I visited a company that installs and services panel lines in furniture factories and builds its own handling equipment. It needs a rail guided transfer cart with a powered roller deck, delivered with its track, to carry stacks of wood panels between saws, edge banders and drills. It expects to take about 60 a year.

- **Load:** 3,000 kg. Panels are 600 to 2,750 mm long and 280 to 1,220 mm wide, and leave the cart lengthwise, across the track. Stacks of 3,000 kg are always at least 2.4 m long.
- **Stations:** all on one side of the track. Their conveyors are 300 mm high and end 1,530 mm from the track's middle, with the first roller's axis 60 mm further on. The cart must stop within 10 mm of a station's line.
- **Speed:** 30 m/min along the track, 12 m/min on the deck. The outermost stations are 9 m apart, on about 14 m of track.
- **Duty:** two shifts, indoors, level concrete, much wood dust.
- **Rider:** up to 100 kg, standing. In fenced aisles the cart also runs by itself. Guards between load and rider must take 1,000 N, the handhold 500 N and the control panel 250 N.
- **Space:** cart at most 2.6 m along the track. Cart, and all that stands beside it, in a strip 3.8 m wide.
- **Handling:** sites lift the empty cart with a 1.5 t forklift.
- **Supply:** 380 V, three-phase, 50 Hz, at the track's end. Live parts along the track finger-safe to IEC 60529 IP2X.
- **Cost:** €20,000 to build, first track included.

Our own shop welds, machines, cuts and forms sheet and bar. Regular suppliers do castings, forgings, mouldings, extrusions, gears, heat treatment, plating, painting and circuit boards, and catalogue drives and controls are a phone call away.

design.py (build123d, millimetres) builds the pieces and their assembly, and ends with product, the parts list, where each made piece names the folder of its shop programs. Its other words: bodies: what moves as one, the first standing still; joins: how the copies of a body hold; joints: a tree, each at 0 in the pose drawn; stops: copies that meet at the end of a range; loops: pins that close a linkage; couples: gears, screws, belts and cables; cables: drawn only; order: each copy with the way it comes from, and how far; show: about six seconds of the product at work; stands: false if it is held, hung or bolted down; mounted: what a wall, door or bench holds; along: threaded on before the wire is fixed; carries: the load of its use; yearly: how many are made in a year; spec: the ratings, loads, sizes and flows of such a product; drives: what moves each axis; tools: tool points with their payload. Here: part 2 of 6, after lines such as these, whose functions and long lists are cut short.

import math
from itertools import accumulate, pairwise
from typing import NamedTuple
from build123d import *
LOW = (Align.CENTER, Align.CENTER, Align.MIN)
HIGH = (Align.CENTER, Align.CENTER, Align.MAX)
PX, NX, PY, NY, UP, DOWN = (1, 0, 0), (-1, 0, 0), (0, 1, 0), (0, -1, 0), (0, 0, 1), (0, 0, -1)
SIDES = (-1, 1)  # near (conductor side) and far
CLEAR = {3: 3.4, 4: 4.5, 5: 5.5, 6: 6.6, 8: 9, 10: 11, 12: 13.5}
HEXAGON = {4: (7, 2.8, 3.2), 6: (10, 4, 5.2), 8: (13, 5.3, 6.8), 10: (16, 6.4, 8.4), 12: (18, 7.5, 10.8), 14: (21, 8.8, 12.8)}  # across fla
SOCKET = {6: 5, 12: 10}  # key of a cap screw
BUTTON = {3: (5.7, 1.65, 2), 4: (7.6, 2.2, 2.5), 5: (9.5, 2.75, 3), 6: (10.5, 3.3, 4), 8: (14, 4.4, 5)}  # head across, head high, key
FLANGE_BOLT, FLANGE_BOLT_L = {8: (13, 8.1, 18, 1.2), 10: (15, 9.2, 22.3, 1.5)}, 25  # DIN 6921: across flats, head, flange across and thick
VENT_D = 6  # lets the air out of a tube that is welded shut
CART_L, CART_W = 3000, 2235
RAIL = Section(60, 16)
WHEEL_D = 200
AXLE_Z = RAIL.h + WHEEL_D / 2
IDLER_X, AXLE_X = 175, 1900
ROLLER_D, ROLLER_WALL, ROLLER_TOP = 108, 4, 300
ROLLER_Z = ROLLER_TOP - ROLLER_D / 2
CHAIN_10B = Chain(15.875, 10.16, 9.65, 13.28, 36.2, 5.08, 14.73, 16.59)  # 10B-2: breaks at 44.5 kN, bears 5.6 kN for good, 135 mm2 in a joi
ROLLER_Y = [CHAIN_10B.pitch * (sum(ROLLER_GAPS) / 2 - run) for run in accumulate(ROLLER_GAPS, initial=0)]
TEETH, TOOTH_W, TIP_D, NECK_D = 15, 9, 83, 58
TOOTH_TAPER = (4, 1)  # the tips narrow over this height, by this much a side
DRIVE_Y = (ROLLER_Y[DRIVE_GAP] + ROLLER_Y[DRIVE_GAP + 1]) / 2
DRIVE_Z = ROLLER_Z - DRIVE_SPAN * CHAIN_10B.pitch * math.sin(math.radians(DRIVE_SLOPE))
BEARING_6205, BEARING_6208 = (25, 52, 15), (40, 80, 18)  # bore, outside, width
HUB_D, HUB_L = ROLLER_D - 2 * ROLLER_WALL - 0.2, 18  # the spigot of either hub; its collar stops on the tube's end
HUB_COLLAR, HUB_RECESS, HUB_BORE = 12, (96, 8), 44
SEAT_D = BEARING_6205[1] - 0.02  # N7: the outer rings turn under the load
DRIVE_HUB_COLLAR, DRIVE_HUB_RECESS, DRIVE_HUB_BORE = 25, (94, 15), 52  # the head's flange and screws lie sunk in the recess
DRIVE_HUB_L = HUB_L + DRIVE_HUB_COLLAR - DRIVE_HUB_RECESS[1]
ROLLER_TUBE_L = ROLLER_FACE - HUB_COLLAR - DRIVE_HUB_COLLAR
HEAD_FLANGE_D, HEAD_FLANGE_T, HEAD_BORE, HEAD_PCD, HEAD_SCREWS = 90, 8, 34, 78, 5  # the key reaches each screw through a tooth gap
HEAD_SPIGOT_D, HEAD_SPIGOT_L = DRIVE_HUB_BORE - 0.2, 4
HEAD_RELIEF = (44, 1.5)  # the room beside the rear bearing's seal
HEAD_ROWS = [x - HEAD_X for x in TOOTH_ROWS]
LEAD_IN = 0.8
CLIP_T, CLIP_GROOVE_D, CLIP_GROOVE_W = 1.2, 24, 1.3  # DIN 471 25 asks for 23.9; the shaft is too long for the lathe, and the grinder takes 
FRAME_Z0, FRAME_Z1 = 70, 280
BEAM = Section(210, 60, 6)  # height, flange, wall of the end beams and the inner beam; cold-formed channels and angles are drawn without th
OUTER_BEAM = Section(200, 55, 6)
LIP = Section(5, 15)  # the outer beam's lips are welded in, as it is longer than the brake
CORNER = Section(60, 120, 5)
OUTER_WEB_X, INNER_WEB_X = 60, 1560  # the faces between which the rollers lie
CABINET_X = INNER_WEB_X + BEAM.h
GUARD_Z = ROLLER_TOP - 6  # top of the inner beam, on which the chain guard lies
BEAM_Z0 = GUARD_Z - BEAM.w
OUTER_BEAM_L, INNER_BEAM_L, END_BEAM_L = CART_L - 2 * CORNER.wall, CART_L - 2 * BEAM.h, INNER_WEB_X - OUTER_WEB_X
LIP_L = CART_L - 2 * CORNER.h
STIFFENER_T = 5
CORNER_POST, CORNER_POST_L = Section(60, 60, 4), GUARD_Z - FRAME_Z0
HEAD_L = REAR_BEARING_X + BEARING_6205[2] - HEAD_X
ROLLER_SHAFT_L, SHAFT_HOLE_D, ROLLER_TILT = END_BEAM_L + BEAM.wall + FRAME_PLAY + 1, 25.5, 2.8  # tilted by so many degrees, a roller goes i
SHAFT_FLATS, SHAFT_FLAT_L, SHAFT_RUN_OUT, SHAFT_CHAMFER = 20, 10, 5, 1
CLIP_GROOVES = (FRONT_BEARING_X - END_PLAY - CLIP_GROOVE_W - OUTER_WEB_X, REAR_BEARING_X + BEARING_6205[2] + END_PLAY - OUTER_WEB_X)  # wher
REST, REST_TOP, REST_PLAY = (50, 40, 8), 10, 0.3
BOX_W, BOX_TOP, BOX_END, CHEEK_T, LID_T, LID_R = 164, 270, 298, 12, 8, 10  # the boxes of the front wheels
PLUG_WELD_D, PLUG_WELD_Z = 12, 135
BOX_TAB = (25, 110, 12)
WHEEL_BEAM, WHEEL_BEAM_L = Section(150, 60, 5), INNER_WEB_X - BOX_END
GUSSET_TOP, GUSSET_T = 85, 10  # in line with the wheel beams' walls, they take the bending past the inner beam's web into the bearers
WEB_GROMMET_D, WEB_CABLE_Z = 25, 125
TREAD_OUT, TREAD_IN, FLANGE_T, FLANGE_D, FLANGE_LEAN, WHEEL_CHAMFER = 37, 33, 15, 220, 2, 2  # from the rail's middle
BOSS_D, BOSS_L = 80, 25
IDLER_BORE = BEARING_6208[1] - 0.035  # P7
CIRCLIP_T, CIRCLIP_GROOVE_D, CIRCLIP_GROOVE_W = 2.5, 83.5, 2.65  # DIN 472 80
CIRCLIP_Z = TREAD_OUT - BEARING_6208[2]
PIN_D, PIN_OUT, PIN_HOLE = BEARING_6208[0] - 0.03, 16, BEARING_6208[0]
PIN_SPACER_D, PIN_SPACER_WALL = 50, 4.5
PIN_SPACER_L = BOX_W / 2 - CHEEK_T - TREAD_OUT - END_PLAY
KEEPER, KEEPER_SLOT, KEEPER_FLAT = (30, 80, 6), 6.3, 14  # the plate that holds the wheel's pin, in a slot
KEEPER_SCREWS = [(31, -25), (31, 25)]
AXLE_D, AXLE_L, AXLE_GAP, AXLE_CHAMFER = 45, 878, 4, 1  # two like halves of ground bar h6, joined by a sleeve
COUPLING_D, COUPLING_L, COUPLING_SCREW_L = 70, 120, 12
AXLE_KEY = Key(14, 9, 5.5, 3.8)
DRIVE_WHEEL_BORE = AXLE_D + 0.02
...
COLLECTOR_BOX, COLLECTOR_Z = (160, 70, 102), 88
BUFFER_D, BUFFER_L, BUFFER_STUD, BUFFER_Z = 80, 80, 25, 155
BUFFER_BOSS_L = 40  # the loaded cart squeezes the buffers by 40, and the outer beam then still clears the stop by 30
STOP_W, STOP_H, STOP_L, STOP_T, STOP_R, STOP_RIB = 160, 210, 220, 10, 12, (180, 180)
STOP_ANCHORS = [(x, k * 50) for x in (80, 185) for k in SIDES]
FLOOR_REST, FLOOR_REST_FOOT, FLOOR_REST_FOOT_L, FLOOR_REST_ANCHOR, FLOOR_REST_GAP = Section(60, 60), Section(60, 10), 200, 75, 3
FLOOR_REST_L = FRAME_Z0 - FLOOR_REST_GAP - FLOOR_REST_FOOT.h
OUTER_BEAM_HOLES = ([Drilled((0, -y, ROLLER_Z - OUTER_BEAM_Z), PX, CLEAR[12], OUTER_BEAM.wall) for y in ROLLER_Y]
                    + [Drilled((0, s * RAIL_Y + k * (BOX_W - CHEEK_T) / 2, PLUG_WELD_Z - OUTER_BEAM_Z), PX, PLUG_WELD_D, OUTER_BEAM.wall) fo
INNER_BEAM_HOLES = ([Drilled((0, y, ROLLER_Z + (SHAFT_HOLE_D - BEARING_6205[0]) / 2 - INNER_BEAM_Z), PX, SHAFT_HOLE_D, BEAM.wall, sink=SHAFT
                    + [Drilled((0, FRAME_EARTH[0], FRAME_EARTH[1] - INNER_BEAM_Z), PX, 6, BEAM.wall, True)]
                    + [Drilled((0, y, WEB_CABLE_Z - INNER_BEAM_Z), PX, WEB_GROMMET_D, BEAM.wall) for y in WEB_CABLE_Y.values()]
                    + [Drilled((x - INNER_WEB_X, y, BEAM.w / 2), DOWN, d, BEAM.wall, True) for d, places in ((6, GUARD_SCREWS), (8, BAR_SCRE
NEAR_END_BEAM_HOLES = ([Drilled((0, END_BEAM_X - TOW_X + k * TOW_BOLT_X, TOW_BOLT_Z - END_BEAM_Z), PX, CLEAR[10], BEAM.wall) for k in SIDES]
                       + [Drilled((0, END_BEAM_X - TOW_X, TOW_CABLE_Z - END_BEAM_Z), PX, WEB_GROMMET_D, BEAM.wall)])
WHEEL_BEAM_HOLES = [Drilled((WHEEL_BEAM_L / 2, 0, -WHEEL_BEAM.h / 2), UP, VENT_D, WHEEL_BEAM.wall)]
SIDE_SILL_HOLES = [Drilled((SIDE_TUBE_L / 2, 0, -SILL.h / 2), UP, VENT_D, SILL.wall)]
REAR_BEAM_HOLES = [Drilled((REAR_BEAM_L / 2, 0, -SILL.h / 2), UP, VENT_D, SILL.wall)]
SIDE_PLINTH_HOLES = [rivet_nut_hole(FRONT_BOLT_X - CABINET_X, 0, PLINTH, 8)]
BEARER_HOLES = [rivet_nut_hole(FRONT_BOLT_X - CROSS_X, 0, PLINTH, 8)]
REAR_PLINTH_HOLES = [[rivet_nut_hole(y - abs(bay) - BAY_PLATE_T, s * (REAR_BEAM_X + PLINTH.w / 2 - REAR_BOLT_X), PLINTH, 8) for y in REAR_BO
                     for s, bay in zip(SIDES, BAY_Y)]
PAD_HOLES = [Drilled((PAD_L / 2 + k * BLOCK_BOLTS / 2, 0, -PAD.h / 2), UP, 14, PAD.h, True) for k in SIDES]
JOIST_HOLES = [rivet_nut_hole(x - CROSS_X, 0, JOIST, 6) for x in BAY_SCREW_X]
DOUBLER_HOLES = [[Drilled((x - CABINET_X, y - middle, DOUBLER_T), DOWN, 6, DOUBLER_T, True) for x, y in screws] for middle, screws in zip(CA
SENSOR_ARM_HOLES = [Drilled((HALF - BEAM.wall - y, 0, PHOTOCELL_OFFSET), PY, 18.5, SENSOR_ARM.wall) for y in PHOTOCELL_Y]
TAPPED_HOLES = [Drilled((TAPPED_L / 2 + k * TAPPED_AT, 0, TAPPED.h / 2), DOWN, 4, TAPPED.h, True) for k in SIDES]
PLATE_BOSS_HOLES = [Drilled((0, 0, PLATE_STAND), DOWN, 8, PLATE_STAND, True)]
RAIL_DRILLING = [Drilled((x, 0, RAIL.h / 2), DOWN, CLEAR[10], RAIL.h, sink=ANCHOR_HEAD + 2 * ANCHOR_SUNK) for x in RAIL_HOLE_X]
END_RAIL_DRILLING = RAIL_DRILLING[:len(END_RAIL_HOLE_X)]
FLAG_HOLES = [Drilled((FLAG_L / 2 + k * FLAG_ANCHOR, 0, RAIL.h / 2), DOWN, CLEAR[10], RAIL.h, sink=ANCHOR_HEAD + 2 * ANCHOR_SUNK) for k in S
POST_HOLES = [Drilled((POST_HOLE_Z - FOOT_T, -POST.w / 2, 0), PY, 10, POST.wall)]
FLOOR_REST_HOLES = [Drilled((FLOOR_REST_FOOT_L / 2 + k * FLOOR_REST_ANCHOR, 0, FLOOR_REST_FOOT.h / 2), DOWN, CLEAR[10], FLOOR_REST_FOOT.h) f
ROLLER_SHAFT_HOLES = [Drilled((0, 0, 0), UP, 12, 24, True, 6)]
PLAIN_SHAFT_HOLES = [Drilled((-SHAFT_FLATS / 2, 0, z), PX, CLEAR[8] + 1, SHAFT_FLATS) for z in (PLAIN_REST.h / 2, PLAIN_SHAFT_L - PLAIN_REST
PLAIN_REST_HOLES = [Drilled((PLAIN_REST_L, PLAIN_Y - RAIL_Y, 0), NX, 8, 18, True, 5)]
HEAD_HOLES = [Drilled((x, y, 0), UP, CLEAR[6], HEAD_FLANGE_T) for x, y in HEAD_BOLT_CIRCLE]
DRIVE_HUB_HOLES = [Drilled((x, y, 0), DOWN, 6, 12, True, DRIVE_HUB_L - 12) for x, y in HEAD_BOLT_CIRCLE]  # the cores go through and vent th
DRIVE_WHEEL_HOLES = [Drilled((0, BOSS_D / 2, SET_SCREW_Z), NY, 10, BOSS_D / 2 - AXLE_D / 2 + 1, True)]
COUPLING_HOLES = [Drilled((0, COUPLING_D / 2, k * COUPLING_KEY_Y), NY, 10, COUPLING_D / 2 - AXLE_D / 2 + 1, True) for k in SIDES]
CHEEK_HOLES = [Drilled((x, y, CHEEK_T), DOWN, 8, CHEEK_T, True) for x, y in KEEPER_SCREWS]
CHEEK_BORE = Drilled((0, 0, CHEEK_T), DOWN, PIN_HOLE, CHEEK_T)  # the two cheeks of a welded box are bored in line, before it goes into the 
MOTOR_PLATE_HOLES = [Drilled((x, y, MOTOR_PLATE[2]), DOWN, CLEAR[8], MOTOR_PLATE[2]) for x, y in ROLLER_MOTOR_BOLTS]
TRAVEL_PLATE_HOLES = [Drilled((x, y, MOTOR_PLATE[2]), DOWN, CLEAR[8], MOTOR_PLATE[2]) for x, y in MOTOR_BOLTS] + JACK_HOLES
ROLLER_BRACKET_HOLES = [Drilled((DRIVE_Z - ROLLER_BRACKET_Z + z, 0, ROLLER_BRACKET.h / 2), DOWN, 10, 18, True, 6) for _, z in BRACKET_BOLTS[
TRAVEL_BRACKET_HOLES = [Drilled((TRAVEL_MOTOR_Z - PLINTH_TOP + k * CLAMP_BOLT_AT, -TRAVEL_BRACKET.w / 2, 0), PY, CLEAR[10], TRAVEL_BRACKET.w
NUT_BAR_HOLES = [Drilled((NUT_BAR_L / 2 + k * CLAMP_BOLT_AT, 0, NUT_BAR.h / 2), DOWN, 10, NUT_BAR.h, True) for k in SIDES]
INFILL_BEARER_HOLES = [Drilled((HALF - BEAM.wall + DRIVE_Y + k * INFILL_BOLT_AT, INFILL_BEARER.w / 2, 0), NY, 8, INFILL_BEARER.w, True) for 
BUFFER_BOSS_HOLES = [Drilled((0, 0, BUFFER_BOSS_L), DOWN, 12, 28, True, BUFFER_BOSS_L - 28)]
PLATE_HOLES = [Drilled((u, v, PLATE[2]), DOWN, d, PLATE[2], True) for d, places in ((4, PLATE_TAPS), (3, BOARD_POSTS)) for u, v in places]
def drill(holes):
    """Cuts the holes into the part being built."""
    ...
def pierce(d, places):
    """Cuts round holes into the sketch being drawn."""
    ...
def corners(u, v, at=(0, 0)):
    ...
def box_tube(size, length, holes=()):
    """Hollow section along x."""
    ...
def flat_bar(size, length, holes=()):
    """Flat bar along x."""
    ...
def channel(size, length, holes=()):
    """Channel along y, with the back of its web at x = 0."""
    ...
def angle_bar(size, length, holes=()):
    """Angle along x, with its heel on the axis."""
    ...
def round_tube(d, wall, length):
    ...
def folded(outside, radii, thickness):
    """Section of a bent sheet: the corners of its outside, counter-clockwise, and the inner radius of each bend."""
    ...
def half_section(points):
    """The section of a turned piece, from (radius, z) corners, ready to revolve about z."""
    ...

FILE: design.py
def gap_points(chain, teeth, tip_d):
    """One flank of an ISO 606 tooth gap on +x: the seat's floor, its end, the flank's middle and its end beyond the tips; then the two radii."""
    seat, flank, spread = 0.505 * chain.roller, 0.12 * chain.roller * (teeth + 2), math.radians(70 - 45 / teeth)
    middle = Vector(pitch_radius(chain, teeth), 0)
    outward = Vector(-math.cos(spread), math.sin(spread))
    end, centre, reach = middle + outward * seat, middle + outward * (seat + flank), tip_d / 2 + 0.5
    turn = math.atan2(centre.Y, centre.X) - math.acos((centre.length ** 2 + reach ** 2 - flank ** 2) / (2 * centre.length * reach))
    tip = Vector(math.cos(turn), math.sin(turn)) * reach
    return middle - Vector(seat, 0), end, centre + ((end + tip) / 2 - centre).normalized() * flank, tip, seat, flank


def tooth_gaps(chain, teeth, tip_d, z):
    """All the gaps of a sprocket, the first on +x."""
    floor, *flank = gap_points(chain, teeth, tip_d)[:4]
    other = [Vector(p.X, -p.Y) for p in flank]
    with BuildSketch(Plane.XY.offset(z)) as gaps:
        with BuildSketch(mode=Mode.PRIVATE) as gap:
            with BuildLine():
                ThreePointArc(flank[0], floor, other[0])
                ThreePointArc(*flank)
                ThreePointArc(*other)
                Polyline(flank[-1], (tip_d / 2 + 2, 0), other[-1])
            make_face()
        with PolarLocations(0, teeth):
            add(gap.sketch)
    return gaps.sketch


def tooth_ring(z):
    """Half section of one row of teeth, rising from the neck and back."""
    (high, narrow), half = TOOTH_TAPER, TOOTH_W / 2
    return [(NECK_D / 2, z - half), (TIP_D / 2 - high, z - half), (TIP_D / 2, z - half + narrow), (TIP_D / 2, z + half - narrow), (TIP_D / 2 - high, z + half), (NECK_D / 2, z + half)]


# ======== Deck frame

def make_outer_beam():
    return channel(OUTER_BEAM, OUTER_BEAM_L, OUTER_BEAM_HOLES)


def make_beam_lip():
    return flat_bar(LIP, LIP_L)


def stiffener(beam):
    """Fills a channel between its flanges."""
    with BuildPart() as plate:
        with BuildSketch():
            Rectangle(beam.h - beam.wall, beam.w - 2 * beam.wall, align=(Align.MIN, Align.CENTER))
        extrude(amount=STIFFENER_T)
    return plate.part


def make_corner_stiffener():
    return stiffener(OUTER_BEAM)


def make_bar_rib():
    """Props the inner beam's flange under a guard bar"""
    return stiffener(BEAM)


def make_shaft_rest():
    """About the axis of a roller shaft, which lies on the slot's floor with its flats between the sides."""
    with BuildPart() as rest:
        with BuildSketch():
            with Locations((0, REST_TOP - REST[1] / 2)):
                RectangleRounded(*REST[:2], 3)
            with BuildSketch(mode=Mode.SUBTRACT):
                with Locations((0, REST_PLAY / 2)):
                    Circle((BEARING_6205[0] + REST_PLAY) / 2)
                Rectangle(BEARING_6205[0], REST[1], align=(Align.CENTER, Align.MIN))
                Rectangle(SHAFT_FLATS + REST_PLAY, REST[1], mode=Mode.INTERSECT)
        extrude(amount=REST[2])
    return rest.part


def make_corner_angle():
    return angle_bar(CORNER, FRAME_Z1 - FRAME_Z0)


def make_near_end_beam():
    return channel(BEAM, END_BEAM_L, NEAR_END_BEAM_HOLES)


def make_far_end_beam():
    return channel(BEAM, END_BEAM_L)


def make_inner_beam():
    return channel(BEAM, INNER_BEAM_L, INNER_BEAM_HOLES)


def make_corner_post():
    return box_tube(CORNER_POST, CORNER_POST_L)


def make_wheel_cheek():
    """About the wheel's pin."""
    with BuildPart() as cheek:
        with BuildSketch() as outline:
            with Locations((OUTER_WEB_X - IDLER_X, FRAME_Z0 - AXLE_Z)):
                Rectangle(BOX_END - LID_T - OUTER_WEB_X, BOX_TOP - LID_T - FRAME_Z0, align=Align.MIN)
            fillet(outline.vertices().group_by(Axis.Y)[-1].sort_by(Axis.X)[-1], LID_R + 1)
        extrude(amount=CHEEK_T)
        drill([*CHEEK_HOLES, CHEEK_BORE])
    return cheek.part


def make_wheel_lid():
    """About the wheel's pin: covers the box and closes its rear."""
    rear, top = BOX_END - IDLER_X, BOX_TOP - AXLE_Z
    with BuildPart() as lid:
        extrude(Plane.XZ * folded([(rear, FRAME_Z0 - AXLE_Z), (rear, top), (OUTER_WEB_X - IDLER_X, top)], [LID_R], LID_T), amount=BOX_W / 2, both=True)
    return lid.part


def make_box_tab():
    with BuildPart() as tab:
        with BuildSketch():
            Rectangle(*BOX_TAB[:2], align=(Align.MIN, Align.CENTER))
            pierce(PLUG_WELD_D - 2, [(BOX_TAB[0] / 2, k * (BOX_TAB[1] - BOX_TAB[0]) / 2) for k in SIDES])
        extrude(amount=BOX_TAB[2])
    return tab.part


def make_wheel_beam():
    return box_tube(WHEEL_BEAM, WHEEL_BEAM_L, WHEEL_BEAM_HOLES)


def make_plain_roller_rest():
    """Stands across a wheel beam; the shaft of the undriven roller lies on its top, a little off its middle."""
    return flat_bar(PLAIN_REST, PLAIN_REST_L, PLAIN_REST_HOLES)


def make_motor_plate():
    """z = 0 lies on the conveying gearbox's flange; y points up."""
    with BuildPart() as plate:
        with BuildSketch():
            RectangleRounded(*MOTOR_PLATE[:2], 6)
            Circle(MOTOR_PLATE_D / 2)
            pierce(MOTOR_SPIGOT_D + 0.5, [(0, 0)])
            with Locations(*corners(BRACKET_AT, BRACKET_BOLT_AT)):
                SlotCenterToCenter(ROLLER_SLIDE[1] - ROLLER_SLIDE[0], CLEAR[10], rotation=90, mode=Mode.SUBTRACT)
        extrude(amount=MOTOR_PLATE[2])
        drill(MOTOR_PLATE_HOLES)
    return plate.part


def make_travel_motor_plate(holes=TRAVEL_PLATE_HOLES):
    """z = 0 lies on the travel gearbox's flange; y points up, to the flange that reaches over the brackets."""
    width, _, thickness = MOTOR_PLATE
    top = JACK_FLANGE_Y + thickness
    with BuildPart() as plate:
        extrude(Plane.YZ * folded([(top, -JACK_FLANGE), (top, thickness), (-MOTOR_PLATE_D / 2, thickness)], [JACK_FLANGE_R], thickness), amount=width / 2, both=True)
        with BuildSketch():
            Circle((MOTOR_SPIGOT_D + 0.5) / 2)
            with Locations(*corners(BRACKET_AT, CLAMP_BOLT_AT, (0, -sum(TRAVEL_SLIDE) / 2))):
                SlotCenterToCenter(TRAVEL_SLIDE[1] - TRAVEL_SLIDE[0], CLEAR[10], rotation=90)
        extrude(amount=thickness, mode=Mode.SUBTRACT)
        drill(holes)
    return plate.part


def make_nut_bar():
    return flat_bar(NUT_BAR, NUT_BAR_L, NUT_BAR_HOLES)


def make_roller_motor_bracket():
    return flat_bar(ROLLER_BRACKET, ROLLER_BRACKET_L, ROLLER_BRACKET_HOLES)


def make_travel_motor_bracket():
    return flat_bar(TRAVEL_BRACKET, TRAVEL_BRACKET_L, TRAVEL_BRACKET_HOLES)


def make_guard_skirt():
    """x starts at the face toward the rollers, z on the trays; its ends turn back to the inner beam."""
    half, depth, height, motor = SKIRT_L / 2, INNER_WEB_X - GUARD_X, GUARD_Z - SKIRT_Z, (DRIVE_Y, DRIVE_Z + sum(ROLLER_SLIDE) / 2 - SKIRT_Z)
    with BuildPart() as skirt:
        extrude(folded([(depth, half), (0, half), (0, -half), (depth, -half)], [SHEET_R] * 2, SKIRT_T), amount=height, dir=UP)
        with BuildSketch(Plane.YZ):
            with Locations((DRIVE_Y, 0)):
                Rectangle(SHORT_TRAY_L, SKIRT_Z - ROLLER_BRACKET_Z - TRAY.h, align=(Align.CENTER, Align.MAX))
        extrude(amount=SKIRT_T)
        with BuildSketch(Plane.YZ):
            with Locations(*[(y, height) for y in ROLLER_Y]):
                SlotCenterToCenter(2 * (GUARD_Z - ROLLER_Z), NECK_D + 2 * SKIRT_GAP, rotation=90)
            with Locations(motor):
                SlotCenterToCenter(ROLLER_SLIDE[1] - ROLLER_SLIDE[0], SKIRT_WINDOW, rotation=90)
            with Locations((DRIVE_Y, INFILL_TOP - INFILL.h - SKIRT_Z)):
                Rectangle(INFILL_TONGUE[1] + 1, INFILL.h + 1, align=(Align.CENTER, Align.MIN))
            with Locations(*[(DRIVE_Y + k * BRACKET_AT, ROLLER_BRACKET_Z + ROLLER_BRACKET_L / 2 - SKIRT_Z) for k in SIDES]):
                Rectangle(ROLLER_BRACKET.w + 1, ROLLER_BRACKET_L + 1)
        extrude(amount=SKIRT_T, mode=Mode.SUBTRACT)
    return skirt.part


def make_long_guard_tray():
    return flat_bar(TRAY, LONG_TRAY_L)


def make_short_guard_tray():
    return flat_bar(TRAY, SHORT_TRAY_L)


def make_cover_bearer():
    return flat_bar(INFILL_BEARER, INFILL_BEARER_L, INFILL_BEARER_HOLES)


def make_motor_cover():
    """x starts at the outer face of its leg, z on its top."""
    with BuildPart() as cover:
        extrude(Plane.XZ * folded([(INFILL_L, 0), (0, 0), (0, TRAY_Z - INFILL_TOP)], [INFILL_R], INFILL.h), amount=INFILL.w / 2, both=True)
        with BuildSketch() as tongue:
            with Locations((INFILL_L, 0)):
                Rectangle(*INFILL_TONGUE, align=(Align.MIN, Align.CENTER))
            chamfer(tongue.vertices().group_by(Axis.X)[-1], 3)
        extrude(amount=-INFILL.h)
        with BuildSketch(Plane.YZ):
            with Locations(*[(k * INFILL_BOLT_AT, INFILL_BOLT_Z - INFILL_TOP) for k in SIDES]):
                Circle((CLEAR[8] + 1) / 2)
        extrude(amount=INFILL.h, mode=Mode.SUBTRACT)
    return cover.part


def make_sensor_arm():
    return angle_bar(SENSOR_ARM, SENSOR_ARM_L, SENSOR_ARM_HOLES)


def make_sensor_tab():
    with BuildPart() as tab:
        with BuildSketch():
            with Locations((SENSOR_TAB[0] / 2 - SENSOR_TAB_HOLE, 0)):
                RectangleRounded(*SENSOR_TAB[:2], 5)
            Circle(30.5 / 2, mode=Mode.SUBTRACT)  # M30 sensor
        extrude(amount=SENSOR_TAB[2])
    return tab.part


# ======== Rear frame

def make_side_sill():
    return box_tube(SILL, SIDE_TUBE_L, SIDE_SILL_HOLES)


def make_rear_beam():
    return box_tube(SILL, REAR_BEAM_L, REAR_BEAM_HOLES)


def make_side_plinth():
    return box_tube(PLINTH, SIDE_TUBE_L, SIDE_PLINTH_HOLES)


def make_near_plinth():
    return box_tube(PLINTH, PLINTH_L[0], REAR_PLINTH_HOLES[0])


def make_far_plinth():
    return box_tube(PLINTH, PLINTH_L[1], REAR_PLINTH_HOLES[1])


def make_end_cap():
    with BuildPart() as cap:
        with BuildSketch():
            RectangleRounded(SILL.w, SILL.h + PLINTH.h, 2 * SILL.wall)
        extrude(amount=END_CAP_T)
    return cap.part


def make_bearer():
    return box_tube(PLINTH, CROSS_L, BEARER_HOLES)


def make_gusset():
    """Stands in the inner beam, under a bearer."""
    height = SILL_TOP - BEAM_Z0 - BEAM.wall
    with BuildPart() as gusset:
        with BuildSketch():
            Polygon((0, 0), (BEAM.h - BEAM.wall, 0), (GUSSET_TOP, height), (0, height), align=None)
        extrude(amount=GUSSET_T)
    return gusset.part


def make_bearing_pad():
    return flat_bar(PAD, PAD_L, PAD_HOLES)


def make_bay_plate():
    with BuildPart() as plate:
        with BuildSketch():
            Rectangle(CART_W - CROSS_X, PLINTH.h, align=Align.MIN)
            Rectangle(CROSS_L, JOIST.h, align=(Align.MIN, Align.MAX))
        extrude(amount=BAY_PLATE_T)
    return plate.part


def make_joist():
    return box_tube(JOIST, CROSS_L, JOIST_HOLES)


def make_cable_duct():
    return box_tube(DUCT, DUCT_L)


# ======== Wheels and axle

def wheel_rim():
    """From the tread's outboard face over the flange; z = 0 is the middle of the rail, +z is inboard."""
    tread, flange, back, c = WHEEL_D / 2, FLANGE_D / 2, TREAD_IN + FLANGE_T, WHEEL_CHAMFER
    return [(tread - c, -TREAD_OUT), (tread, c - TREAD_OUT), (tread, TREAD_IN), (flange - c, TREAD_IN + FLANGE_LEAN), (flange, TREAD_IN + FLANGE_LEAN + c), (flange, back - c), (flange - c, back)]


def make_idler_wheel():
    bore, back = IDLER_BORE / 2, TREAD_IN + FLANGE_T
    with BuildPart() as wheel:
        revolve(half_section([(bore, LEAD_IN - TREAD_OUT), (bore + LEAD_IN, -TREAD_OUT), *wheel_rim(), (bore + LEAD_IN, back), (bore, back - LEAD_IN)]))
        with Locations(*[(0, 0, k * (CIRCLIP_Z - CIRCLIP_GROOVE_W / 2)) for k in SIDES]):
            Cylinder(CIRCLIP_GROOVE_D / 2, CIRCLIP_GROOVE_W, mode=Mode.SUBTRACT)
    return wheel.part


def make_drive_wheel():
    bore, back, end, c = DRIVE_WHEEL_BORE / 2, TREAD_IN + FLANGE_T, -TREAD_OUT - BOSS_L, WHEEL_CHAMFER
    with BuildPart() as wheel:
        boss = [(bore, end + LEAD_IN), (bore + LEAD_IN, end), (BOSS_D / 2 - c, end), (BOSS_D / 2, end + c), (BOSS_D / 2, -TREAD_OUT)]
        revolve(half_section([*boss, *wheel_rim(), (bore + LEAD_IN, back), (bore, back - LEAD_IN)]))
        Box(AXLE_D / 2 + AXLE_KEY.hub, AXLE_KEY.w, WHEEL_D, align=(Align.MIN, Align.CENTER, Align.CENTER), mode=Mode.SUBTRACT)
        drill(DRIVE_WHEEL_HOLES)
    return wheel.part


def make_wheel_pin():
    """z = 0 is the middle of the wheel box; the keeper's slot lies outboard."""
    with BuildPart() as pin:
        with Locations((0, 0, BOX_W / 2)):
            Cylinder(PIN_D / 2, BOX_W + PIN_OUT, align=HIGH)
        chamfer(pin.edges().filter_by(GeomType.CIRCLE), WHEEL_CHAMFER)
        with Locations((KEEPER_FLAT, 0, -BOX_W / 2)):
            Box(PIN_D, PIN_D, KEEPER_SLOT, align=(Align.MIN, Align.CENTER, Align.MAX), mode=Mode.SUBTRACT)
    return pin.part


def make_pin_spacer():
    return round_tube(PIN_SPACER_D, PIN_SPACER_WALL, PIN_SPACER_L)


def make_keeper():
    """About the wheel's pin."""
    with BuildPart() as keeper:
        with BuildSketch():
            with Locations((KEEPER_FLAT + 0.3 + KEEPER[0] / 2, 0)):
                RectangleRounded(*KEEPER[:2], 3)
            pierce(CLEAR[8], KEEPER_SCREWS)
        extrude(amount=KEEPER[2])
    return keeper.part


def make_drive_axle():
    """One half: along x from its inner end, with its keyways up."""
    with BuildPart() as axle:
        with BuildSketch(Plane.YZ):
            Circle(AXLE_D / 2)
        extrude(amount=AXLE_L)
        chamfer(axle.edges().filter_by(GeomType.CIRCLE), AXLE_CHAMFER)
        with BuildSketch(Plane.XY.offset(AXLE_D / 2 - AXLE_KEY.sunk)):
            for x, length in AXLE_KEYS:
                with Locations((x, 0)):
                    SlotOverall(length, AXLE_KEY.w)
        extrude(amount=AXLE_KEY.sunk, mode=Mode.SUBTRACT)
    return axle.part


def make_inner_wheel_spacer():
    return round_tube(WHEEL_SPACER_D, WHEEL_SPACER_WALL, INNER_SPACER_L)


def make_outer_wheel_spacer():
    return round_tube(WHEEL_SPACER_D, WHEEL_SPACER_WALL, OUTER_SPACER_L)


def make_axle_coupling():
    """z = 0 is its middle."""
    bore, rim, end, c = DRIVE_WHEEL_BORE / 2, COUPLING_D / 2, COUPLING_L / 2, LEAD_IN
    with BuildPart() as coupling:
        half = [(bore, end - c), (bore + c, end), (rim - c, end), (rim, end - c)]
        revolve(half_section([*[(r, -z) for r, z in half], *half[::-1]]))
        Box(AXLE_D / 2 + AXLE_KEY.hub, AXLE_KEY.w, COUPLING_L, align=(Align.MIN, Align.CENTER, Align.CENTER), mode=Mode.SUBTRACT)
        drill(COUPLING_HOLES)
    return coupling.part


# ======== Rollers

def make_roller_tube():
    return round_tube(ROLLER_D, ROLLER_WALL, ROLLER_TUBE_L)


def make_plain_roller_tube():
    return round_tube(ROLLER_D, ROLLER_WALL, PLAIN_TUBE_L)


def hub_outside(face, collar):
    """A hub from the end of its spigot, over the collar, to its face."""
    rim, outside, shoulder = HUB_D / 2, ROLLER_D / 2, face - collar
    return [(rim - LEAD_IN, shoulder - HUB_L), (rim, shoulder - HUB_L + LEAD_IN), (rim, shoulder), (outside, shoulder), (outside, face - LEAD_IN), (outside - LEAD_IN, face)]


def hub_seat():
    """The front hub's bore from its face inward: the recess, and the bearing's seat."""
    (recess, deep), seat, floor = HUB_RECESS, SEAT_D / 2, -HUB_RECESS[1] - BEARING_6205[2]
    return [(recess / 2, 0), (recess / 2, -deep), (seat + LEAD_IN, -deep), (seat, -deep - LEAD_IN), (seat, floor), (HUB_BORE / 2, floor), (HUB_BORE / 2, -HUB_COLLAR - HUB_L)]


def make_roller_hub():
    """z = 0 is the roller's front end."""
    with BuildPart() as hub:
        revolve(half_section([*hub_outside(0, HUB_COLLAR), *hub_seat()]))
    return hub.part


def drive_hub_register():
    """The drive hub's bore from its face inward: the recess, and the register for the head."""
    (recess, deep), bore = DRIVE_HUB_RECESS, DRIVE_HUB_BORE / 2
    return [(recess / 2, deep), (recess / 2, 0), (bore + LEAD_IN, 0), (bore, -LEAD_IN), (bore, -DRIVE_HUB_L)]


def make_drive_hub():
    """z = 0 is the floor of the recess, which carries the sprocket head."""
    with BuildPart() as hub:
        revolve(half_section([*hub_outside(DRIVE_HUB_RECESS[1], DRIVE_HUB_COLLAR), *drive_hub_register()]))
        drill(DRIVE_HUB_HOLES)
    return hub.part


def head_seat(stock=0):
    """The bore of a sprocket head from its mouth inward, with so much left on the bearing's seat."""
    seat, floor, (relief, deep) = SEAT_D / 2, HEAD_L - BEARING_6205[2], HEAD_RELIEF
    return [(seat + LEAD_IN, HEAD_L), (seat - stock, HEAD_L - LEAD_IN - stock), (seat - stock, floor), (relief / 2, floor), (relief / 2, floor - deep), (HEAD_BORE / 2, floor - deep)]


def tooth_rings(rows):
    return [point for z in rows for point in tooth_ring(z)]


def make_sprocket_head():
    """z = 0 is the face that lies on the drive hub; the rear bearing sits under the last row of teeth."""
    bore, spigot, flange, neck = HEAD_BORE / 2, HEAD_SPIGOT_D / 2, HEAD_FLANGE_D / 2, NECK_D / 2
    with BuildPart() as head:
        foot = [(bore, -HEAD_SPIGOT_L), (spigot - LEAD_IN, -HEAD_SPIGOT_L), (spigot, LEAD_IN - HEAD_SPIGOT_L), (spigot, 0), (flange, 0), (flange, HEAD_FLANGE_T), (neck, HEAD_FLANGE_T)]
        revolve(half_section([*foot, *tooth_rings(HEAD_ROWS), (neck, HEAD_L), *head_seat()]))
        extrude(tooth_gaps(CHAIN_10B, TEETH, TIP_D, HEAD_FLANGE_T + 1), amount=HEAD_L, dir=UP, mode=Mode.SUBTRACT)
        drill(HEAD_HOLES)
    return head.part


def make_drive_sprocket():
    """z = 0 lies on the shims at the shoulder of the gearmotor's shaft."""
    bore, neck, seat, end = DRIVE_SPROCKET_BORE / 2, NECK_D / 2, WASHER_SEAT_D / 2, DRIVE_SPROCKET_L
    with BuildPart() as sprocket:
        inside = [(seat, end), (seat, WASHER_SEAT_Z), (bore, WASHER_SEAT_Z), (bore, LEAD_IN), (bore + LEAD_IN, 0)]
        revolve(half_section([(neck, 0), *tooth_rings(DRIVE_SPROCKET_ROWS), (neck, end), *inside]))
        extrude(tooth_gaps(CHAIN_10B, TEETH, TIP_D, 0), amount=end, dir=UP, mode=Mode.SUBTRACT)
        Box(DRIVE_KEYWAY, ROLLER_BOX.key.w, end, align=(Align.MIN, Align.CENTER, Align.MIN), mode=Mode.SUBTRACT)
    return sprocket.part


def make_roller_shaft():
    """Ground bar h6, from its front end; the flats face along y."""
    with BuildPart() as shaft:
        Cylinder(BEARING_6205[0] / 2, ROLLER_SHAFT_L, align=LOW)
        chamfer(shaft.edges().filter_by(GeomType.CIRCLE), SHAFT_CHAMFER)
        with BuildSketch(Plane.XZ):
            with Locations(*[(CLIP_GROOVE_D / 2, z) for z in CLIP_GROOVES]):
                Rectangle(1, CLIP_GROOVE_W, align=Align.MIN)
        revolve(mode=Mode.SUBTRACT)
        with BuildSketch(Plane.YZ):
            with Locations(*[(k * (SHAFT_FLATS / 2 + SHAFT_RUN_OUT), 0) for k in SIDES]):
                SlotCenterToCenter(2 * SHAFT_FLAT_L, 2 * SHAFT_RUN_OUT, rotation=90)
        extrude(amount=BEARING_6205[0], both=True, mode=Mode.SUBTRACT)
        drill(ROLLER_SHAFT_HOLES)
    return shaft.part


def make_plain_roller_shaft():
    """Ground bar h6, from its front end; it lies on the flats that face +x."""
    with BuildPart() as shaft:
        Cylinder(BEARING_6205[0] / 2, PLAIN_SHAFT_L, align=LOW)
        chamfer(shaft.edges().filter_by(GeomType.CIRCLE), SHAFT_CHAMFER)
        with BuildSketch(Plane.XZ):
            with Locations(*[(CLIP_GROOVE_D / 2, z) for z in PLAIN_GROOVES]):
                Rectangle(1, CLIP_GROOVE_W, align=Align.MIN)
        revolve(mode=Mode.SUBTRACT)
        with Locations(*[(k * SHAFT_FLATS, 0, z) for k in SIDES for z in (PLAIN_FLAT_L / 2, PLAIN_SHAFT_L - PLAIN_FLAT_L / 2)]):
            Box(SHAFT_FLATS, 2 * SHAFT_FLATS, PLAIN_FLAT_L, mode=Mode.SUBTRACT)
        drill(PLAIN_SHAFT_HOLES)
    return shaft.part


# ======== Floors, cabinets and guards

def in_cabinet(side, places):
    return [(x - CABINET_X, y - CABINET_Y[side]) for x, y in places]


def floor_outline(side):
    with BuildSketch() as outline:
        Rectangle(CABINET_D, CABINET_L[side], align=(Align.MIN, Align.CENTER))
        pierce(CLEAR[8] + 1, in_cabinet(side, CABINET_BOLTS[side]))
    return outline.sketch


def make_near_floor():
    outline = floor_outline(0)
    with BuildPart() as floor:
        with BuildSketch():
            add(outline)
            pierce(FLOOR_GROMMET_D, in_cabinet(0, [SIGNAL_WAY, POWER_WAY]))
            pierce(GLAND_HOLE, in_cabinet(0, [FEED_WAY]))
        extrude(amount=FLOOR_T)
    return floor.part


def make_far_floor():
    outline = floor_outline(1)
    with BuildPart() as floor:
        with BuildSketch():
            add(outline)
            pierce(FLOOR_GROMMET_D, in_cabinet(1, [FAR_WAY]))
            with Locations(*in_cabinet(1, [(AXLE_X, TRAVEL_MOTOR_Y)])):
                RectangleRounded(MOTOR_PLATE[0], 2 * TRAVEL_BRACKET.w + 30, 8, mode=Mode.SUBTRACT)  # for the motor's brackets and its chain
        extrude(amount=FLOOR_T)
    return floor.part


def make_bay_floor():
    """Tread plate, drawn smooth"""
    with BuildPart() as floor:
        with BuildSketch():
            Rectangle(CART_W - CABINET_X, BAY_Y[1] - BAY_Y[0] - 4, align=(Align.MIN, Align.CENTER))
            pierce(CLEAR[6] + 1, [(x - CABINET_X, y - JOIST_Y[1]) for x in BAY_SCREW_X for y in JOIST_Y])
        extrude(amount=BAY_FLOOR_T)
    return floor.part

def cabinet_shell(side):
    """Front wall, chamfer, top and rear wall in one sheet; x and z start at the front wall's foot, y in the middle."""
    outline = [(CABINET_D - CABINET_FLANGE, 0), (CABINET_D, 0), (CABINET_D, CABINET_H), (CABINET_CHAMFER, CABINET_H), (0, KNEE_H), (0, 0), (CABINET_FLANGE, 0)]
    section = folded(outline, [SHEET_R, CABINET_R - SHEET_T, SHEET_R, SHEET_R, SHEET_R], SHEET_T)
    own = slice(2 * side, 2 * side + 2)
    rear_holes = [(HANDRAIL_D + 2, (HANDRAIL_Y[side], HANDRAIL_RETURN_Z)), (CONTROL_HOLE, (SIDES[side] * SIDE_STOP_Y, SIDE_STOP_Z))]
    if side == 0:
        rear_holes += [(CONTROL_HOLE, (-SIDE_STOP_Y, ISOLATOR_Z)), (CONTROL_HOLE, SOUNDER_AT), (ANTENNA_STUD[0] + 0.5, ANTENNA_AT)]
    with BuildPart() as shell:
        extrude(Plane.XZ * section, amount=CABINET_L[side] / 2 - SHEET_T, both=True)
        with Locations((OPENING_X - CABINET_X, SIDES[side] * DOOR_Y - CABINET_Y[side], DOOR_SILL - CABINET_Z)):
            Box(CABINET_D, OPENING_W, CABINET_H, align=(Align.MIN, Align.CENTER, Align.MIN), mode=Mode.SUBTRACT)
        with BuildSketch():
            with Locations(*in_cabinet(side, CABINET_BOLTS[side])):
                Circle((CLEAR[8] + 1) / 2)
        extrude(amount=SHEET_T, mode=Mode.SUBTRACT)
        with BuildSketch(Plane.XY.offset(CABINET_H)):
            with Locations(*in_cabinet(side, [(HINGE_X - HINGE_SCREW_X, y + k * HINGE_SCREW_Y) for y in HINGE_Y[own] for k in SIDES])):
                Circle(CLEAR[5] / 2)
            with Locations(*in_cabinet(side, ROOF_SCREWS[side])):
                Circle((CLEAR[6] + 1) / 2)
            if side == 0:
                with Locations(*in_cabinet(side, [(CONSOLE_POST_X, CONSOLE_Y)])):
                    Circle(CONSOLE_WAY_D / 2)
        extrude(amount=-SHEET_T, mode=Mode.SUBTRACT)
        with BuildSketch(Plane.YZ.offset(CABINET_D)):
            with Locations((-CABINET_Y[side], -CABINET_Z)):
                with Locations((SIDES[side] * EXIT_Y, EXIT_Z)):
                    Rectangle(FAN_CUT, FAN_CUT)
                for d, at in rear_holes:
                    with Locations(at):
                        Circle(d / 2)
        extrude(amount=-SHEET_T, mode=Mode.SUBTRACT)
    return shell.part


def make_near_shell():
    return cabinet_shell(0)


def make_far_shell():
    return cabinet_shell(1)


def roof_doubler(side):
    """x and y as in its cabinet; one edge lies on the inner wall."""
    middle = BAY_Y[side] + SIDES[side] * (SHEET_T + DOUBLER_W[side] / 2)
    with BuildPart() as doubler:
        with BuildSketch():
            with Locations(*in_cabinet(side, [(sum(DOUBLER_X) / 2, middle)])):
                Rectangle(DOUBLER_X[1] - DOUBLER_X[0], DOUBLER_W[side])
            if side == 0:
                pierce(WEB_GROMMET_D, in_cabinet(side, [(CONSOLE_POST_X, CONSOLE_Y)]))
        extrude(amount=DOUBLER_T)
        drill(DOUBLER_HOLES[side])
    return doubler.part


def make_near_doubler():
    return roof_doubler(0)


def make_far_doubler():
    return roof_doubler(1)


def end_wall_outline():
    with BuildSketch() as outline:
        Polygon((0, 0), (CABINET_D, 0), (CABINET_D, CABINET_H), (CABINET_CHAMFER, CABINET_H), (0, KNEE_H), align=None)
        fillet(outline.vertices().group_by(Axis.X)[-1].sort_by(Axis.Y)[-1], CABINET_R)
        fillet([v for v in outline.vertices() if v.X <= CABINET_CHAMFER or v.Y == 0], SHEET_R + SHEET_T)
    return outline.sketch


def make_outer_wall():
    outline = end_wall_outline()
    with BuildPart() as wall:
        with BuildSketch():
            add(outline)
            with Locations((FAN_X - CABINET_X, FAN_Z - CABINET_Z)):
                Rectangle(FAN_CUT, FAN_CUT, mode=Mode.SUBTRACT)
        extrude(amount=SHEET_T)
    return wall.part


def make_inner_wall():
    outline = end_wall_outline()
    with BuildPart() as wall:
        with BuildSketch():
            add(outline)
            pierce(CLINCH_D, [(WALL_BOLT_X, z - CABINET_Z) for z in WALL_BOLT_Z])
        extrude(amount=SHEET_T)
    return wall.part


def make_door():
    """About its hinge line, which is y."""
    rear, low = DOOR_X - HINGE_X, DOOR_SILL - DOOR_PULL - HINGE_Z
    outline = [(rear + DOOR_PULL, low - DOOR_PULL), (rear + DOOR_PULL, low), (rear, low), (rear, DOOR_TOP), (HINGE_GAP, DOOR_TOP)]
    with BuildPart() as door:
        extrude(Plane.XZ * folded(outline, [SHEET_R, SHEET_R, CABINET_R + DOOR_STAND], SHEET_T), amount=DOOR_W / 2, both=True)
        with Locations(*[(HINGE_SCREW_X, i * HINGE_AT + k * HINGE_SCREW_Y, DOOR_TOP) for i in SIDES for k in SIDES]):
            Cylinder(CLEAR[5] / 2, SHEET_T, align=HIGH, mode=Mode.SUBTRACT)
        with BuildSketch(Plane.YZ.offset(rear)):
            with Locations((0, LOCK_Z - HINGE_Z)):
                Circle(LOCK_D / 2 + 0.15)
                Rectangle(LOCK_FLATS + 0.3, 2 * LOCK_D, mode=Mode.INTERSECT)
            with Locations((0, DOOR_EARTH_Z - HINGE_Z)):
                Circle(6 / 2)  # self-clinching stud M6
        extrude(amount=-SHEET_T, mode=Mode.SUBTRACT)
    return door.part


def make_door_stop():
    return box_tube(DOOR_STOP, DOOR_STOP_L)


def make_tapped_strip():
    return flat_bar(TAPPED, TAPPED_L, TAPPED_HOLES)


def make_plate_boss():
    with BuildPart() as boss:
        Cylinder(PLATE_BOSS_D / 2, PLATE_STAND, align=LOW)
        drill(PLATE_BOSS_HOLES)
    return boss.part


def make_low_wall():
    """x starts at the face toward the load, z at the bay's floor."""
    half, height, bend = (BAY_Y[1] - BAY_Y[0]) / 2, CABINET_KNEE - WALL_Z, SHEET_R + SHEET_T
    relief = bend + SHEET_T
    with BuildPart() as wall:
        extrude(folded([(WALL_FLANGE, half), (0, half), (0, -half), (WALL_FLANGE, -half)], [SHEET_R] * 2, SHEET_T), amount=height - relief, dir=UP)
        extrude(Plane.XZ * folded([(WALL_FLANGE, height), (0, height), (0, height - 2 * relief)], [SHEET_R], SHEET_T), amount=half - relief, both=True)
        with Locations(*[(WALL_BOLT_X, 0, z - WALL_Z) for z in WALL_BOLT_Z]):
            Cylinder((CLEAR[6] + 1) / 2, 3 * half, rotation=(90, 0, 0), mode=Mode.SUBTRACT)
    return wall.part


def make_chain_guard():
    with BuildPart() as guard:
        with BuildSketch():
            Rectangle(CABINET_X - GUARD_X, CART_L, align=(Align.MIN, Align.CENTER))
            pierce(CLEAR[6] + 1, [(x - GUARD_X, y) for x, y in GUARD_SCREWS])
            with Locations(*[(BAR_X - BAR.h / 2 - 2 - GUARD_X, y) for y in BAR_Y]):
                RectangleRounded(2 * BAR_FOOT[0], BAR_FOOT[1] + 4, 5, align=(Align.MIN, Align.CENTER), mode=Mode.SUBTRACT)  # round the bars' feet
        extrude(amount=GUARD_T)
    return guard.part


def make_guard_bar():
    return box_tube(BAR, BAR_L)


def tube_cap(size, thickness):
    with BuildPart() as cap:
        with BuildSketch():
            RectangleRounded(size.w, size.h, 2 * size.wall)
        extrude(amount=thickness)
    return cap.part


def make_bar_cap():
    return tube_cap(BAR, BAR_CAP_T)


def make_bar_foot():
    with BuildPart() as foot:
        with BuildSketch():
            with Locations(((BAR_FOOT[0] - BAR.h) / 2, 0)):
                RectangleRounded(*BAR_FOOT, 5)
            pierce(CLEAR[8], [(x, k * BAR_SCREW_Y) for x in BAR_SCREW_X for k in SIDES])
            pierce(VENT_D, [(0, 0)])
        extrude(amount=BAR_FOOT_T)
    return foot.part


# ======== Handrail and console

def make_handrail():
    """x and z start on the axis of the front rail."""
    with BuildPart() as rail:
        with BuildLine() as path:
            FilletPolyline(*HANDRAIL_PATH, radius=list(HANDRAIL_RADII))
        with BuildSketch(Plane(HANDRAIL_PATH[0], z_dir=PX)):
            Circle(HANDRAIL_D / 2)
            Circle(HANDRAIL_D / 2 - HANDRAIL_WALL, mode=Mode.SUBTRACT)
        sweep(path=path.wire())
    return rail.part


def make_stanchion():
    """Along x from its foot; the cope's axis is z."""
    with BuildPart() as stanchion:
        with BuildSketch(Plane.YZ):
            Circle(HANDRAIL_D / 2)
            Circle(HANDRAIL_D / 2 - HANDRAIL_WALL, mode=Mode.SUBTRACT)
        extrude(amount=STANCHION_L - STANCHION_EAR)
        with Locations((STANCHION_L, 0, 0)):
            Cylinder(HANDRAIL_D / 2, 2 * HANDRAIL_D, mode=Mode.SUBTRACT)
    return stanchion.part


def make_stanchion_foot():
    with BuildPart() as foot:
        with BuildSketch():
            with Locations((0, 6)):
                RectangleRounded(*STANCHION_FOOT, 8)
            pierce(CLEAR[6] + 1, [(k * STANCHION_SCREW_AT[0], STANCHION_SCREW_AT[1]) for k in SIDES])
            pierce(VENT_D, [(0, 0)])
        extrude(amount=FOOT_T)
    return foot.part


def make_console_foot():
    with BuildPart() as foot:
        with BuildSketch():
            RectangleRounded(*CONSOLE_FOOT, 8)
            pierce(CLEAR[6], corners(*CONSOLE_SCREW_AT))
            pierce(CONSOLE_WAY_D, [(0, 0)])
        extrude(amount=FOOT_T)
    return foot.part


def make_console_post():
    return box_tube(CONSOLE_POST, CONSOLE_POST_L)


def make_console_body():
    with BuildPart() as body:
        extrude(Plane.XZ * folded(CONSOLE_OUTLINE, [SHEET_R] * 3, SHEET_T), amount=CONSOLE_W / 2 - SHEET_T, both=True)
        with Locations((CONSOLE_POST_X - CONSOLE_X, 0)):
            Cylinder(CONSOLE_WAY_D / 2, SHEET_T, align=LOW, mode=Mode.SUBTRACT)
    return body.part


def make_console_doubler():
    """x and y as in the console's body; it keeps clear of the bends."""
    clear = 2 * (SHEET_R + SHEET_T + 1)
    with BuildPart() as doubler:
        with BuildSketch():
            with Locations((CONSOLE_D / 2, 0)):
                Rectangle(CONSOLE_D - clear, CONSOLE_W - clear)
            pierce(WEB_GROMMET_D, [(CONSOLE_POST_X - CONSOLE_X, 0)])
        extrude(amount=DOUBLER_T)
    return doubler.part


def make_console_side():
    with BuildPart() as side:
        with BuildSketch() as outline:
            Polygon(*CONSOLE_OUTLINE, align=None)
            fillet([v for v in outline.vertices() if v.X == 0 or v.Y == 0], SHEET_R + SHEET_T)
        extrude(amount=SHEET_T)
    return side.part


def make_console_panel():
    with BuildPart() as panel:
        with BuildSketch():
            RectangleRounded(CONSOLE_W, PANEL_H, 2)
            with Locations(SCREEN_AT):
                RectangleRounded(*SCREEN_CUT, 2, mode=Mode.SUBTRACT)
            pierce(CLEAR[4], corners(*SCREEN_STUDS, SCREEN_AT))
            pierce(CLEAR[4] + 0.5, corners(PANEL_STRIP_AT, TAPPED_AT))
            pierce(CONTROL_HOLE, CONTROLS)
        extrude(amount=SHEET_T)
    return panel.part


# ======== Electrics

def make_electrical_plate():
    with BuildPart() as plate:
        with BuildSketch():
            RectangleRounded(*PLATE[:2], 5)
            pierce(CLEAR[8] + 1, corners(*PLATE_BOLTS))
            pierce(6, [EARTH_AT])
        extrude(amount=PLATE[2])
        drill(PLATE_HOLES)
    return plate.part


def make_interface_board():
    """Feeds the load and station sensors, passes their signals and the state of their supply to the controller, and switches the two brakes."""
    with BuildPart() as board:
        with BuildSketch():
            Rectangle(*BOARD[:2])
            pierce(3.2, BOARD_HOLES)
        extrude(amount=BOARD[2])
    return board.part


def make_tow_plate():
    """x starts in its middle, y at the arm's floor. Two slotted ears set the fork's height; the feed passes between them, in a notch that is open at the top."""
    ear, top = 2 * TOW_BOLT_X - TOW_NOTCH, TOW_EAR_TOP - TOW_Z
    with BuildPart() as plate:
        with BuildSketch():
            with Locations((0, -TOW_HEEL)):
                Rectangle(TOW_W + 10, TOW_HEEL + TOW_ARM_H + 7, align=(Align.CENTER, Align.MIN))
            with Locations(*[(k * TOW_BOLT_X, top / 2) for k in SIDES]):
                SlotOverall(top, ear, rotation=90)
            with Locations(*[(k * TOW_BOLT_X, sum(TOW_SLOT_Z) / 2 - TOW_Z) for k in SIDES]):
                SlotCenterToCenter(TOW_SLOT_Z[1] - TOW_SLOT_Z[0], CLEAR[10], rotation=90, mode=Mode.SUBTRACT)
            with Locations((0, top)):
                SlotOverall(2 * top, TOW_NOTCH, rotation=90, mode=Mode.SUBTRACT)
        extrude(amount=TOW_PLATE_T)
    return plate.part


def make_tow_arm():
    """A trough from the tow plate along -y; the collector's lead lies in it."""
    half = TOW_W / 2
    with BuildPart() as arm:
        extrude(Plane.XZ * folded([(-half, TOW_ARM_H), (-half, 0), (half, 0), (half, TOW_ARM_H)], [SHEET_R] * 2, TOW_ARM_T), amount=TOW_ARM_L, dir=NY)
    return arm.part


def make_tow_fork():
    """y = 0 is the end of the arm. The prongs push the collector along, and leave it free sideways and in height."""
    mouth = COLLECTOR_BOX[0] + 2 * FORK_PLAY
    with BuildPart() as fork:
        with BuildSketch():
            with Locations((0, FORK_BACK - FORK_L / 2)):
                RectangleRounded(mouth + 2 * FORK_PRONG, FORK_L, 6)
            RectangleRounded(mouth, FORK_L, 6, align=(Align.CENTER, Align.MAX), mode=Mode.SUBTRACT)
        extrude(amount=TOW_PLATE_T)
    return fork.part


# ======== Track

def make_rail():
    return flat_bar(RAIL, RAIL_L, RAIL_DRILLING)


def make_end_rail():
    return flat_bar(RAIL, END_RAIL_L, END_RAIL_DRILLING)


def make_flag():
    return flat_bar(RAIL, FLAG_L, FLAG_HOLES)


def make_floor_rest_foot():
    return flat_bar(FLOOR_REST_FOOT, FLOOR_REST_FOOT_L, FLOOR_REST_HOLES)


def make_floor_rest():
    return flat_bar(FLOOR_REST, FLOOR_REST_L)


def make_post():
    return box_tube(POST, POST_L, POST_HOLES)


def make_post_cap():
    return tube_cap(POST, SHEET_T)


def make_post_foot():
    with BuildPart() as foot:
        with BuildSketch():
            RectangleRounded(*POST_FOOT, 6)
            pierce(CLEAR[10], [(k * POST_ANCHOR, 0) for k in SIDES])
        extrude(amount=FOOT_T)
    return foot.part


def make_post_arm():
    """y starts at the post's face."""
    with BuildPart() as arm:
        with BuildSketch() as outline:
            Rectangle(POST.w, ARM_L, align=(Align.CENTER, Align.MIN))
            fillet(outline.vertices().group_by(Axis.Y)[-1], 3)
            with Locations((0, CONDUCTOR_Y - POST_Y - POST.h / 2)):
                SlotCenterToCenter(ARM_SLOT, CLEAR[8], rotation=90, mode=Mode.SUBTRACT)
        extrude(amount=FOOT_T)
    return arm.part


def make_end_stop():
    """x starts at the face that carries the buffer."""
    with BuildPart() as stop:
        extrude(Plane.XZ * folded([(0, STOP_H), (0, 0), (STOP_L, 0)], [STOP_R], STOP_T), amount=STOP_W / 2, both=True)
        with Locations(*STOP_ANCHORS):
            Cylinder(CLEAR[10] / 2, STOP_T, align=LOW, mode=Mode.SUBTRACT)
    return stop.part


def make_buffer_boss():
    with BuildPart() as boss:
        Cylinder(BUFFER_D / 2, BUFFER_BOSS_L, align=LOW)
        drill(BUFFER_BOSS_HOLES)
    return boss.part


def make_stop_rib():
    nose, heel = 15, STOP_R + 3
    with BuildPart() as rib:
        with BuildSketch():
            Polygon((heel, 0), (STOP_RIB[0], 0), (STOP_RIB[0], nose), (nose, STOP_RIB[1]), (0, STOP_RIB[1]), (0, heel), align=None)
        extrude(amount=STOP_T)
    return rib.part


# ======== Bought: fasteners

def rod(d, low, high, mode=Mode.ADD):
    """Adds a cylinder about z to the part being built, or cuts it away."""
    with Locations((0, 0, low)):
        Cylinder(d / 2, high - low, align=LOW, mode=mode)


def block(w, h, low, high, mode=Mode.ADD):
    with Locations((0, 0, low)):
        Box(w, h, high - low, align=LOW, mode=mode)


def hexagon(across, low, high, mode=Mode.ADD):
    with BuildSketch(Plane.XY.offset(low)) as outline:
        RegularPolygon(across / 2, 6, major_radius=False)
    extrude(outline.sketch, amount=high - low, mode=mode)


def make_hex_bolt(d, length):
    with BuildPart() as bolt:
        hexagon(HEXAGON[d][0], 0, HEXAGON[d][1])
        rod(d, -length, 0)
    return bolt.part


def make_flange_bolt(d):
    across, high, flange, edge = FLANGE_BOLT[d]
    with BuildPart() as bolt:
        hexagon(across, 0, high)
        rod(flange, 0, edge)
        with Locations((0, 0, edge)):
            Cone(flange / 2, across / 2, 0.22 * (flange - across), align=LOW)
        rod(d, -FLANGE_BOLT_L, 0)
    return bolt.part


def make_cap_screw(d, length):
    with BuildPart() as screw:
        rod(10 if d == 6 else 1.5 * d, 0, d)
        rod(d, -length, 0)
        hexagon(SOCKET[d], d / 2, d, Mode.SUBTRACT)
    return screw.part


def make_button_screw(d, length):
    across, high, key = BUTTON[d]
    with BuildPart() as screw:
        with BuildSketch(Plane.XZ):
            with BuildLine():
                Polyline((0.7 * key, high), (0, high), (0, -length), (d / 2, -length), (d / 2, 0), (across / 2, 0), (across / 2, 0.15 * high))
                RadiusArc((across / 2, 0.15 * high), (0.7 * key, high), -0.6 * across)
            make_face()
        revolve()
        hexagon(key, 0.4 * high, high, Mode.SUBTRACT)
    return screw.part


def make_set_screw(d, length):
    with BuildPart() as screw:
        rod(d, -length, 0)
        chamfer(screw.edges().sort_by(Axis.Z)[0], 0.6)
        hexagon(d / 2, -0.4 * length, 0, Mode.SUBTRACT)
    return screw.part


def ring_nut(d, across, high):
    with BuildPart() as nut:
        hexagon(across, 0, high)
        rod(d, 0, high, Mode.SUBTRACT)
    return nut.part


def make_nut(d):
    return ring_nut(d, HEXAGON[d][0], HEXAGON[d][2])


def make_washer(size):
    bore, outside, thickness = size
    return round_tube(outside, (outside - bore) / 2, thickness)


def make_clinch_nut():
    with BuildPart() as nut:
        rod(11, 0, 4)
        rod(CLINCH_D, -0.9, 0)
        rod(6, -0.9, 4, Mode.SUBTRACT)
    return nut.part


def make_rivet_nut(d):
    """Its head lies flush in the wall; the collar that setting folds out behind the wall is left off"""
    body, head, length, threaded = RIVET_NUT[d]
    neck = d / 2 + 0.5
    with BuildPart() as nut:
        revolve(half_section([(d / 2, -length), (body / 2, -length), (body / 2, (body - head) / 2), (head / 2, 0), (neck, 0), (neck, threaded - length), (d / 2, threaded - length)]))
    return nut.part


def make_earth_stud():
    """Self-clinching; its head lies flush in the sheet."""
    with BuildPart() as stud:
        rod(6, 0, EARTH_STUD_L)
    return stud.part


def make_board_standoff():
    with BuildPart() as standoff:
        hexagon(5.5, 0, BOARD_STAND)
        rod(3, -6, 0)
        rod(3, BOARD_STAND - 6, BOARD_STAND, Mode.SUBTRACT)
    return standoff.part


def make_key(size, length):
    with BuildPart() as key:
        with BuildSketch():
            SlotOverall(length, size.w)
        extrude(amount=size.h)
    return key.part


def make_circlip():
    outer, width, gap = CIRCLIP_GROOVE_D / 2, 7, 10
    with BuildPart() as clip:
        with BuildSketch():
            Circle(outer)
            Circle(outer - width, mode=Mode.SUBTRACT)
            Rectangle(gap, 2 * outer, align=(Align.CENTER, Align.MAX), mode=Mode.SUBTRACT)
            pierce(3, [(k * (gap / 2 + 3), width / 2 + 1 - outer) for k in SIDES])
        extrude(amount=CIRCLIP_T)
    return clip.part
